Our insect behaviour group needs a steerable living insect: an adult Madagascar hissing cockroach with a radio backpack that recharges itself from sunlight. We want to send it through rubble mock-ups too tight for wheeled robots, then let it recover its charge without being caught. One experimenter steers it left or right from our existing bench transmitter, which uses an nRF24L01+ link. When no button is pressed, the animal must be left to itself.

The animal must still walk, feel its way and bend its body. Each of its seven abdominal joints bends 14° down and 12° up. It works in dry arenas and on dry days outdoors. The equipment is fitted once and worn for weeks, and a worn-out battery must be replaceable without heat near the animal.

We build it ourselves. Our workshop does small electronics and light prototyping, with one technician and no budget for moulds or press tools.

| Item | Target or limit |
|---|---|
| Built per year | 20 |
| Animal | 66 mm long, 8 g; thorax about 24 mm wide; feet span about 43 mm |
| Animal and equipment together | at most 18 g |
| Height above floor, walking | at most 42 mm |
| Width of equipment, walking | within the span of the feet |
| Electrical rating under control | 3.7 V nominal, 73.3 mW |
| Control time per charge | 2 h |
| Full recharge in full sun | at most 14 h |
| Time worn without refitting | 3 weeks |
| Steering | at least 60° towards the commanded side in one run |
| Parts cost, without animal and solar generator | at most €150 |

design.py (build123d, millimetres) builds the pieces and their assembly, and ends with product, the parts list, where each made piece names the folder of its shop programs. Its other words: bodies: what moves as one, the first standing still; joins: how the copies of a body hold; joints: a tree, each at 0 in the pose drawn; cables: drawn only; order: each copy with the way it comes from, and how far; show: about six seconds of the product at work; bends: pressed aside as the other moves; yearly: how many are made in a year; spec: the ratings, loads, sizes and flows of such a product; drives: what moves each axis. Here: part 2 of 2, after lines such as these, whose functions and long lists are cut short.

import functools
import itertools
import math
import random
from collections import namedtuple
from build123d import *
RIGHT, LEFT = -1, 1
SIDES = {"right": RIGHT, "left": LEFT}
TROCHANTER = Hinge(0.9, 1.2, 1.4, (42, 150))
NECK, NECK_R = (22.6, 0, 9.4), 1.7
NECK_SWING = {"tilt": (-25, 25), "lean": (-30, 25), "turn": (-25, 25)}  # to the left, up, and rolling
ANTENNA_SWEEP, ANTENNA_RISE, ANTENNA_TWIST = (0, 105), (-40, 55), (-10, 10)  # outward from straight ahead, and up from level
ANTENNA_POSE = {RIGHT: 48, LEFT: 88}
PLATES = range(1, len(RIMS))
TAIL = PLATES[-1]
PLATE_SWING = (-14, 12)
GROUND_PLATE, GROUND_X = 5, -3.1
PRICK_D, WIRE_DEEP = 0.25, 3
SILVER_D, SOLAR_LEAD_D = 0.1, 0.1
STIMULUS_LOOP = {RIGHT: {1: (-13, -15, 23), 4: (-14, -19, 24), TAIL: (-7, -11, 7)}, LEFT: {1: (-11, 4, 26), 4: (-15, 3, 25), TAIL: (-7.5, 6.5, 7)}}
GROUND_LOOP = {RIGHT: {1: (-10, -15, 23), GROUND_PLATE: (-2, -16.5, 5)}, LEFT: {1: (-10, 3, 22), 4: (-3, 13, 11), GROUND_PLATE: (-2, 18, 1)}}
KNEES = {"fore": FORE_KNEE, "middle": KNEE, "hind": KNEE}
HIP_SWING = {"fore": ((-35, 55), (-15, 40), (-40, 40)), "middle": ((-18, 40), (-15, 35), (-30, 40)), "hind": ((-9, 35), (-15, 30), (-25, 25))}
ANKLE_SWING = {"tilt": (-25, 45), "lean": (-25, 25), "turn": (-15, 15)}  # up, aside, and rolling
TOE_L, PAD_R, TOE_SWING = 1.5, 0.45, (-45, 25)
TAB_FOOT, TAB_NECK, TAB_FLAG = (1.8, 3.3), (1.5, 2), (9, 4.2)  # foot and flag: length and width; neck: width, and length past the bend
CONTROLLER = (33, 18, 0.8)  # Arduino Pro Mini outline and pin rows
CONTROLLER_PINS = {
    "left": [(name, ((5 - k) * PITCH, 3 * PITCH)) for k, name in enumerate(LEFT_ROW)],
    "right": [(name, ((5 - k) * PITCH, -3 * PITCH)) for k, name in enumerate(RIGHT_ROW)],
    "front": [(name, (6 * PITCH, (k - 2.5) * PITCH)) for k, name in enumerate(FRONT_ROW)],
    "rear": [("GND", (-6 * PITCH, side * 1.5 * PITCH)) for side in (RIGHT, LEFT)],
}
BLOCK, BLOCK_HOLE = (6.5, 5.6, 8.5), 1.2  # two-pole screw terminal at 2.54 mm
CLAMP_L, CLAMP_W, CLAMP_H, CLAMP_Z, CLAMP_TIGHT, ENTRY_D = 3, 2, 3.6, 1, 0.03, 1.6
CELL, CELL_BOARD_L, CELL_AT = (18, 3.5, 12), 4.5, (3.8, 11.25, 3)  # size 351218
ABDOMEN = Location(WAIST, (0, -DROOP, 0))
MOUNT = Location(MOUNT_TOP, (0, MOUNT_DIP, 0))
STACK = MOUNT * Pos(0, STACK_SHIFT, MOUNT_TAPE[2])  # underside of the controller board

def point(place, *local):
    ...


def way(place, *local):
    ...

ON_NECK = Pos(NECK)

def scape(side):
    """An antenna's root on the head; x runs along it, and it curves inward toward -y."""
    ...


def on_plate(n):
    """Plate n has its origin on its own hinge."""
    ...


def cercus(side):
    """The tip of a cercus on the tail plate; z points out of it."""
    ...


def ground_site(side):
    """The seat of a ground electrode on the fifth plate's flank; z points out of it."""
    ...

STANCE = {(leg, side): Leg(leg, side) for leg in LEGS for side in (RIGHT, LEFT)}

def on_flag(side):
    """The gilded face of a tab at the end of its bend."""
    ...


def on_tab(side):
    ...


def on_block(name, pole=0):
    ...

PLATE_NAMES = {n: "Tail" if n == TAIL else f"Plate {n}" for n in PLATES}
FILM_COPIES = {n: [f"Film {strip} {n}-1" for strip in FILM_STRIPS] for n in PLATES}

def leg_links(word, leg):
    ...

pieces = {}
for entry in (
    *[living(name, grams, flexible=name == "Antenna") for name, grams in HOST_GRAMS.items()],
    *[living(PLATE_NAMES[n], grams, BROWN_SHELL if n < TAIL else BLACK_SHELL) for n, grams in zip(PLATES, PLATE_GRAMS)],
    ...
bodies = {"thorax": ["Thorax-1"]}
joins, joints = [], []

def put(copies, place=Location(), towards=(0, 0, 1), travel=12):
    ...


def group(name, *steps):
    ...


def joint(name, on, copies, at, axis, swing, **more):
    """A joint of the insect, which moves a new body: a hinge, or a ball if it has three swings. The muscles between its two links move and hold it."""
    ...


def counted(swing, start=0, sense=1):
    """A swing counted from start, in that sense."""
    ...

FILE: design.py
# The drive: the radio hears the button, the controller pulses one cercus, its nerve carries that to the thoracic ganglia,
# and these set the leg muscles walking and turning to that side. The muscles run on the insect's food; the cell feeds only the boards.
# On three legs the whole weight asks about 1 N mm of a leg's muscles; such insects carry 7 to 8 g.
# Legs, head, antennae and abdomen run through their whole range only when the insect is off the floor.

# Head and antennae
joint("neck", "thorax", ["Head-1"], NECK, (1, 0, 0), NECK_SWING, lifted=True)
for k, (word, side) in enumerate(SIDES.items(), 1):
    root = ON_NECK * scape(side)
    joint(f"{word} antenna", "neck", [f"Scape-{k}", f"Antenna-{k}"], root.position, way(root, 1, 0, 0),
          {"tilt": ANTENNA_RISE, "lean": counted(ANTENNA_SWEEP, ANTENNA_POSE[side], -side), "turn": ANTENNA_TWIST}, lifted=True)

# Legs
for k, ((leg, side), stance) in enumerate(STANCE.items(), 1):
    word, copy = ("right", 1) if side == RIGHT else ("left", 2)
    name, (forward, outward, turn) = f"{word} {leg}", HIP_SWING[leg]
    links = [[f"{link}-{number}"] for link, number in zip(leg_links(word, leg), (1, copy, copy, copy))]
    joint(f"{name} hip", "thorax", links[0], stance.hip.position, (0, 0, -1),
          {"tilt": forward, "lean": counted(outward, sense=-side), "turn": counted(turn, stance.stride, side)}, lifted=True)
    joint(f"{name} femur", f"{name} hip", links[1], stance.femur.position, way(stance.trochanter, 0, 0, 1), counted(TROCHANTER.swing, stance.femur_angle), lifted=True)
    joint(f"{name} knee", f"{name} femur", links[2], stance.tibia.position, way(stance.tibia, 0, 0, 1), counted(KNEES[leg].swing, stance.knee_angle), lifted=True)
    joint(f"{name} ankle", f"{name} knee", links[3], stance.tarsus.position, way(stance.tarsus, 1, 0, 0), ANKLE_SWING, lifted=True)
    joint(f"{name} toe", f"{name} ankle", [f"Toe-{k}"], stance.toe.position, way(stance.toe, 0, 0, 1), TOE_SWING, lifted=True)

# Abdomen
for n in PLATES:
    joint(f"abdomen {n}", f"abdomen {n - 1}" if n > 1 else "thorax", [f"{PLATE_NAMES[n]}-1"], on_plate(n).position, (0, 1, 0), PLATE_SWING, lifted=True)
INSECT = [copy for copies in bodies.values() for copy in copies]

# Solar film and electrodes
TABS, BEADS = ["Anode tab-1", "Cathode tab-1"], [f"Resin bead-{k}" for k in range(1, 5)]
bodies["abdomen 1"] += [*TABS, "Edge tape-1"]
bodies[f"abdomen {TAIL}"] += BEADS[:2]
bodies[f"abdomen {GROUND_PLATE}"] += BEADS[2:]
for n, copies in FILM_COPIES.items():
    bodies[f"abdomen {n}"] += copies
    joins += [[copy, f"{PLATE_NAMES[n]}-1", "glue"] for copy in copies[:3]]  # skin adhesive, under the bonded band only
    joins += [[rail, copies[3], "glue"] for rail in copies[1:3]]  # the rails are coated on the foil of which the margins are the bare edges
bends = [[FILM_COPIES[n][0], FILM_COPIES[n + 1][0]] for n in PLATES[:-1]]  # the next band pushes the folds together as the abdomen arches
joins += [[tab, rail, "glue"] for tab, rail in zip(TABS, FILM_COPIES[1][1:])]  # conductive tape, which also holds the silver leads on the tabs
joins += [["Edge tape-1", other, "glue"] for other in ("Plate 1-1", *TABS)]
joins += [[bead, f"{PLATE_NAMES[n]}-1", "glue"] for bead, n in zip(BEADS, (TAIL, TAIL, GROUND_PLATE, GROUND_PLATE))]

# Backpack
BLOCK_COPIES = [[f"Terminal housing-{k}", f"Terminal clamp-{2 * k - 1}", f"Terminal clamp-{2 * k}"] for k in (1, 2)]
# Cyanoacrylate holds the mount; the other joins are the adhesive of tapes and pads.
joins += [[a, b, "glue"] for a, b in (
    ("Mount-1", "Thorax-1"), ("Mount tape-1", "Mount-1"), ("Controller board-1", "Mount tape-1"),
    ("Spacer pad-1", "Controller board-1"), ("Spacer pad-1", "Radio board-1"),
    ("Cell tape-1", "Radio board-1"), ("Cell tape-1", "Controller board-1"), ("Cell pouch-1", "Cell tape-1"), ("Cell protection-1", "Cell tape-1"), ("Cell protection-1", "Cell pouch-1"),
    ("Amber tape-1", "Crystal-1"), ("Amber tape-1", "Cell pouch-1"), ("Lead tape-1", "Radio board-1"))]
joins += [[clamp, block[0], "press"] for block in BLOCK_COPIES for clamp in block[1:]]
joins += [["Crystal-1", "Radio board-1", "solder"]] + [[clamp, "Boost board-1", "solder"] for block in BLOCK_COPIES for clamp in block[1:]]
joins += [["Header pins-1", board, "solder"] for board in ("Controller board-1", "Radio board-1", "Boost board-1")]
joins += [["Strip pins-1", board, "solder"] for board in ("Radio board-1", "Boost board-1")]

# The insect is anaesthetised with carbon dioxide, and the wax is sanded off its back. It rests for a day afterwards.
# The backpack is soldered, wired and tried on the bench, and goes on as one.
order = [
    {"put": INSECT},
    {"put": BEADS, "in_place": "poured"}, put([copy for copies in FILM_COPIES.values() for copy in copies], ABDOMEN, (-1, 0, 2)),
    *[put([tab], on_tab(side)) for tab, side in zip(TABS, (LEFT, RIGHT))], put(["Edge tape-1"], ABDOMEN),
    group("backpack", {"put": ["Controller board-1"]}, put(["Header bar-1", "Header pins-1"], MOUNT), put(["Spacer pad-1"], MOUNT),
          group("radio", {"put": ["Radio board-1"]}, put(["Crystal-1"], MOUNT), put(["Strip bar-1", "Strip pins-1"], MOUNT)), put(["@radio"], MOUNT),
          put(["Cell tape-1"], MOUNT, (0, 1, 0)), put(["Cell pouch-1", "Cell protection-1"], MOUNT, (0, 1, 0)), put(["Amber tape-1"], MOUNT),
          group("boost", {"put": ["Boost board-1"]}, *[put(block, MOUNT) for block in BLOCK_COPIES]), put(["@boost"], MOUNT), put(["Lead tape-1"], MOUNT)),
    put(["Mount-1"], MOUNT), put(["Mount tape-1"], MOUNT), put(["@backpack"], MOUNT),
]


def cable(d, finish, start, *rest):
    """A cable from its first to its last (body, place, point, way); between them it runs evenly through (body, place, point)."""
    stations = [start, *rest]
    points = [point(s[1], *s[2]) for s in stations]
    ways = [way(s[1], *s[3]) if len(s) > 3 else ((points[k + 1] - points[k]).normalized() + (points[k] - points[k - 1]).normalized()).normalized() for k, s in enumerate(stations)]
    return {"d": d, "finish": finish, "through": [[s[0], p, w] for s, p, w in zip(stations, points, ways)]}


def on_stack(*at):
    return "thorax", STACK, *at


def over_plate(n, *at):
    return f"abdomen {n}", on_plate(n), *at


def controller_pin(row, name, heading):
    return "thorax", STACK, (*dict(CONTROLLER_PINS[row][::-1])[name], CONTROLLER[2] / 2), (0, 0, heading)


def in_clamp(name, pole, heading, x=0, up=0):
    return "thorax", on_block(name, pole), (x, 0, CLAMP_Z + CLAMP_H / 2 + up), (heading, 0, 0)


# Supply rails and what hangs on them. There is no motor, brake, encoder, sensor, fan, switch or stop button.
#   Solar, 0.95 V 18 mA: film -> anode and cathode tabs -> two silver leads -> rear terminal block -> LTC3105 on the boost board.
#     It gives 3.5 mA, up to 4.16 V; an LTC4070 with a thermistor keeps the cell from passing 4.2 V.
#   Cell, 3.7 V (4.2 V full): boost output and cell meet in the front terminal block -> red and black pair -> RAW and GND of the controller.
#     Under radio control the boards take 20 mA, more than the film gives, and the cell lasts 2.3 h when new and full.
#     Without a link the controller darkens its lamp, powers the radio down and sleeps, listening for 2 ms a second: 0.06 mA.
#     So the film fills the cell in 13 h with every lead in place, and in the dark a full cell lasts over four weeks, until its protection opens.
#   Logic, 3.3 V 18 mA: MCP1700 on the controller -> ATmega328P, and through the 2 x 4 header, with SPI and CE, the radio.
#   Stimulus, 3.3 V 50 Hz, about 0.3 mA, through 330 ohm: D9 -> left cercus, D10 -> right cercus, back by two ground wires from the fifth plate.
#     Each wire's bare end lies 3 mm deep in the insect, whose tissue closes this circuit with some 10 kilohm.
#     Firmware, which isn't part of this design, makes the pulses, ends them when the button is let go or the link is lost, and sleeps.
# The silver wires are lacquered, and stay slack with the abdomen bent right down; the plates named on their way only carry the curve
CELL_LEAD_D, POWER_D = 0.8, 0.6
CELL_END, MOUTH = CELL_AT[0] + CELL[0] / 2, BLOCK[0] / 2 + 0.3
cables = [
    # The cell's leads run under their tape on the radio board's front, then rise to the terminal
    cable(CELL_LEAD_D, "#6e1c28 pvc", on_stack((CELL_END, CELL_AT[1], 5.1), (1, -0.4, 0)), on_stack((14.4, 8.6, 5.1), (0, -1, 0)), on_stack((14.4, 5, 5.1), (0, -1, 0)),
          on_stack((17.6, -1.9, 10), (0, -1, 0)), in_clamp("cell", -1, -1, MOUTH, 0.3), in_clamp("cell", -1, -1, 0, 0.3)),
    cable(CELL_LEAD_D, "black pvc", on_stack((CELL_END, CELL_AT[1], 4.1), (1, -0.4, 0)), on_stack((14.4, 8.6, 4.1), (0, -1, 0)), on_stack((14.4, 5, 4.1), (0, -1, 0)),
          on_stack((16.65, -0.25, 8), (0, -0.76, 0.65)), in_clamp("cell", 1, -1, MOUTH, 0.3), in_clamp("cell", 1, -1, 0, 0.3)),
    cable(POWER_D, "#6e1c28 pvc", in_clamp("cell", -1, 1, 0, -0.4), in_clamp("cell", -1, 1, MOUTH, -0.4), on_stack((18, -9.5, 6.5)), on_stack((15.8, -12.8, 1)),
          on_stack((13.2, -10.2, -2.2), (-0.4, 1, 0)), controller_pin("right", "RAW", 1)),
    cable(POWER_D, "black pvc", in_clamp("cell", 1, 1, 0, -0.4), in_clamp("cell", 1, 1, MOUTH, -0.4), on_stack((16.8, -4.3, 7)), controller_pin("front", "GND", -1)),
]
for side, pole, output, ground in ((RIGHT, -1, "D10", 0), (LEFT, 1, "D9", 1)):
    flag = on_tab(side) * on_flag(side) * Pos(TAB_NECK[1] + 1, side * TAB_NECK[0], 0)
    tip, flank = (f"abdomen {TAIL}", on_plate(TAIL) * cercus(side)), (f"abdomen {GROUND_PLATE}", on_plate(GROUND_PLATE) * ground_site(side))
    inward = (0, 0, -1)
    cables += [
        cable(SOLAR_LEAD_D, "silver", ("abdomen 1", flag, (0, 0, 0), (0.6, 0, -1)), on_stack((-17, side * 8 - 2, 9)), in_clamp("solar", pole, -1, MOUTH + 1), in_clamp("solar", pole, -1)),
        cable(SILVER_D, "silver", controller_pin("right" if side == RIGHT else "left", output, 1),
              *[over_plate(n, at) for n, at in STIMULUS_LOOP[side].items()],
              (*tip, (0, 0, 1.3), inward), (*tip, (0, 0, -WIRE_DEEP), inward)),
        cable(SILVER_D, "silver", ("thorax", STACK, (*CONTROLLER_PINS["rear"][ground][1], CONTROLLER[2] / 2), (0, 0, 1)),
              *[over_plate(n, at) for n, at in GROUND_LOOP[side].items()],
              (*flank, (0, 0, 1.3), inward), (*flank, (0, 0, -WIRE_DEEP), inward)),
    ]

# The insect walks on alternating tripods, 8 mm a half step. Each leg with the foot ahead, midway, behind and in the air:
# the hip forward, outward and turned; femur; knee; the ankle up and outward; toe
STEP = {
    "fore": ((20, 11, 3, 21, 9, -10, 3, 1), (-2, 2, -5, 0, 1, 0, 1, 1), (-11, 3, -18, -3, -24, 22, -1, 3), (-3, 10, -5, -3, -10, 13, -7, -1)),
    "middle": ((7, -11, 10, -22, -10, -2, -23, 2), (8, -8, 2, -20, -10, -1, -5, 2), (2, -1, 0, -5, -4, 0, -1, 1), (10, -8, -5, -22, -2, 2, -12, -1)),
    "hind": ((3, -1, 4, -11, -8, 3, 0, 2), (-3, 2, -1, 14, 19, -4, -1, 1), (-8, 21, -12, 46, 58, -5, 3, 0), (-6, 0, 0, 11, 16, 3, -1, -1)),
}
HALF_STEP_S = 0.24  # 33 mm/s
INNER_STEP = 0.5  # in a turn the inner legs take this share of a step: about 25 degrees a second


def blend(start, end, share):
    return [a + (b - a) * share for a, b in zip(start, end)]


def look(yaw, up, **antennae):
    """The head turned to the left and up; each antenna outward from straight ahead, and up."""
    move = {"neck.tilt": yaw, "neck.lean": up, "neck.turn": -yaw / 2}
    for word, (sweep, rise) in antennae.items():
        move |= {f"{word} antenna.lean": -SIDES[word] * (sweep - ANTENNA_POSE[SIDES[word]]), f"{word} antenna.tilt": rise}
    return move


def stride(head, inner=None):
    """By turns one tripod swings forward while the other pushes back."""
    frames = []
    for swinging, landed in itertools.product((True, False), (False, True)):
        move = {}
        for (leg, side), stance in STANCE.items():
            ahead, midway, behind, in_air = STEP[leg]
            end, halfway = (ahead, in_air) if ((leg == "middle") == (side == RIGHT)) == swinging else (behind, midway)
            forward, outward, turn, lift, knee, up, aside, toe = blend(midway, end, INNER_STEP if side == inner else 1) if landed else halfway
            name = f"{'right' if side == RIGHT else 'left'} {leg}"
            move |= {f"{name} hip.tilt": forward, f"{name} hip.lean": -side * outward, f"{name} hip.turn": side * (turn - stance.stride),
                     f"{name} femur": lift, f"{name} knee": knee, f"{name} ankle.tilt": up, f"{name} ankle.lean": -side * aside, f"{name} toe": toe}
        frames.append({"move": move | head, "seconds": HALF_STEP_S / 2})
    return frames


def arch(angle):
    return {"move": {f"abdomen {n}": angle for n in PLATES}, "seconds": 0.8}


show = [
    *stride(look(0, 0, right=(60, 20), left=(60, -5))), *stride(look(0, -8, right=(30, -5), left=(40, 25))), *stride(look(0, 5, right=(55, 25), left=(65, 0))),
    *stride(look(-12, 5, right=(80, 5), left=(35, 10)), RIGHT), *stride(look(-20, 10, right=(60, 20), left=(25, -15)), RIGHT), *stride(look(-12, 0, right=(85, -10), left=(45, 15)), RIGHT),
    *stride(look(12, 5, right=(35, 10), left=(80, 5)), LEFT), *stride(look(20, 10, right=(25, -15), left=(60, 20)), LEFT), *stride(look(12, 0, right=(45, 15), left=(85, -10)), LEFT),
    *stride(look(0, 0, **{word: (ANTENNA_POSE[side], 0) for word, side in SIDES.items()})),
    arch(PLATE_SWING[1] - 4), arch(0),
]

product = {
    "name": "Cyborg cockroach with solar-charged radio backpack",
    "yearly": 20,
    "pieces": pieces, "bodies": bodies, "joins": joins, "joints": joints, "order": order,
    "bends": bends, "cables": cables,
    "drives": [],  # there is no motor: the insect's own muscles move every joint
    "show": show,
    "spec": {"grams": 16.2, "volts": 3.7, "watts": 0.0733, "run_hours": 2},
}
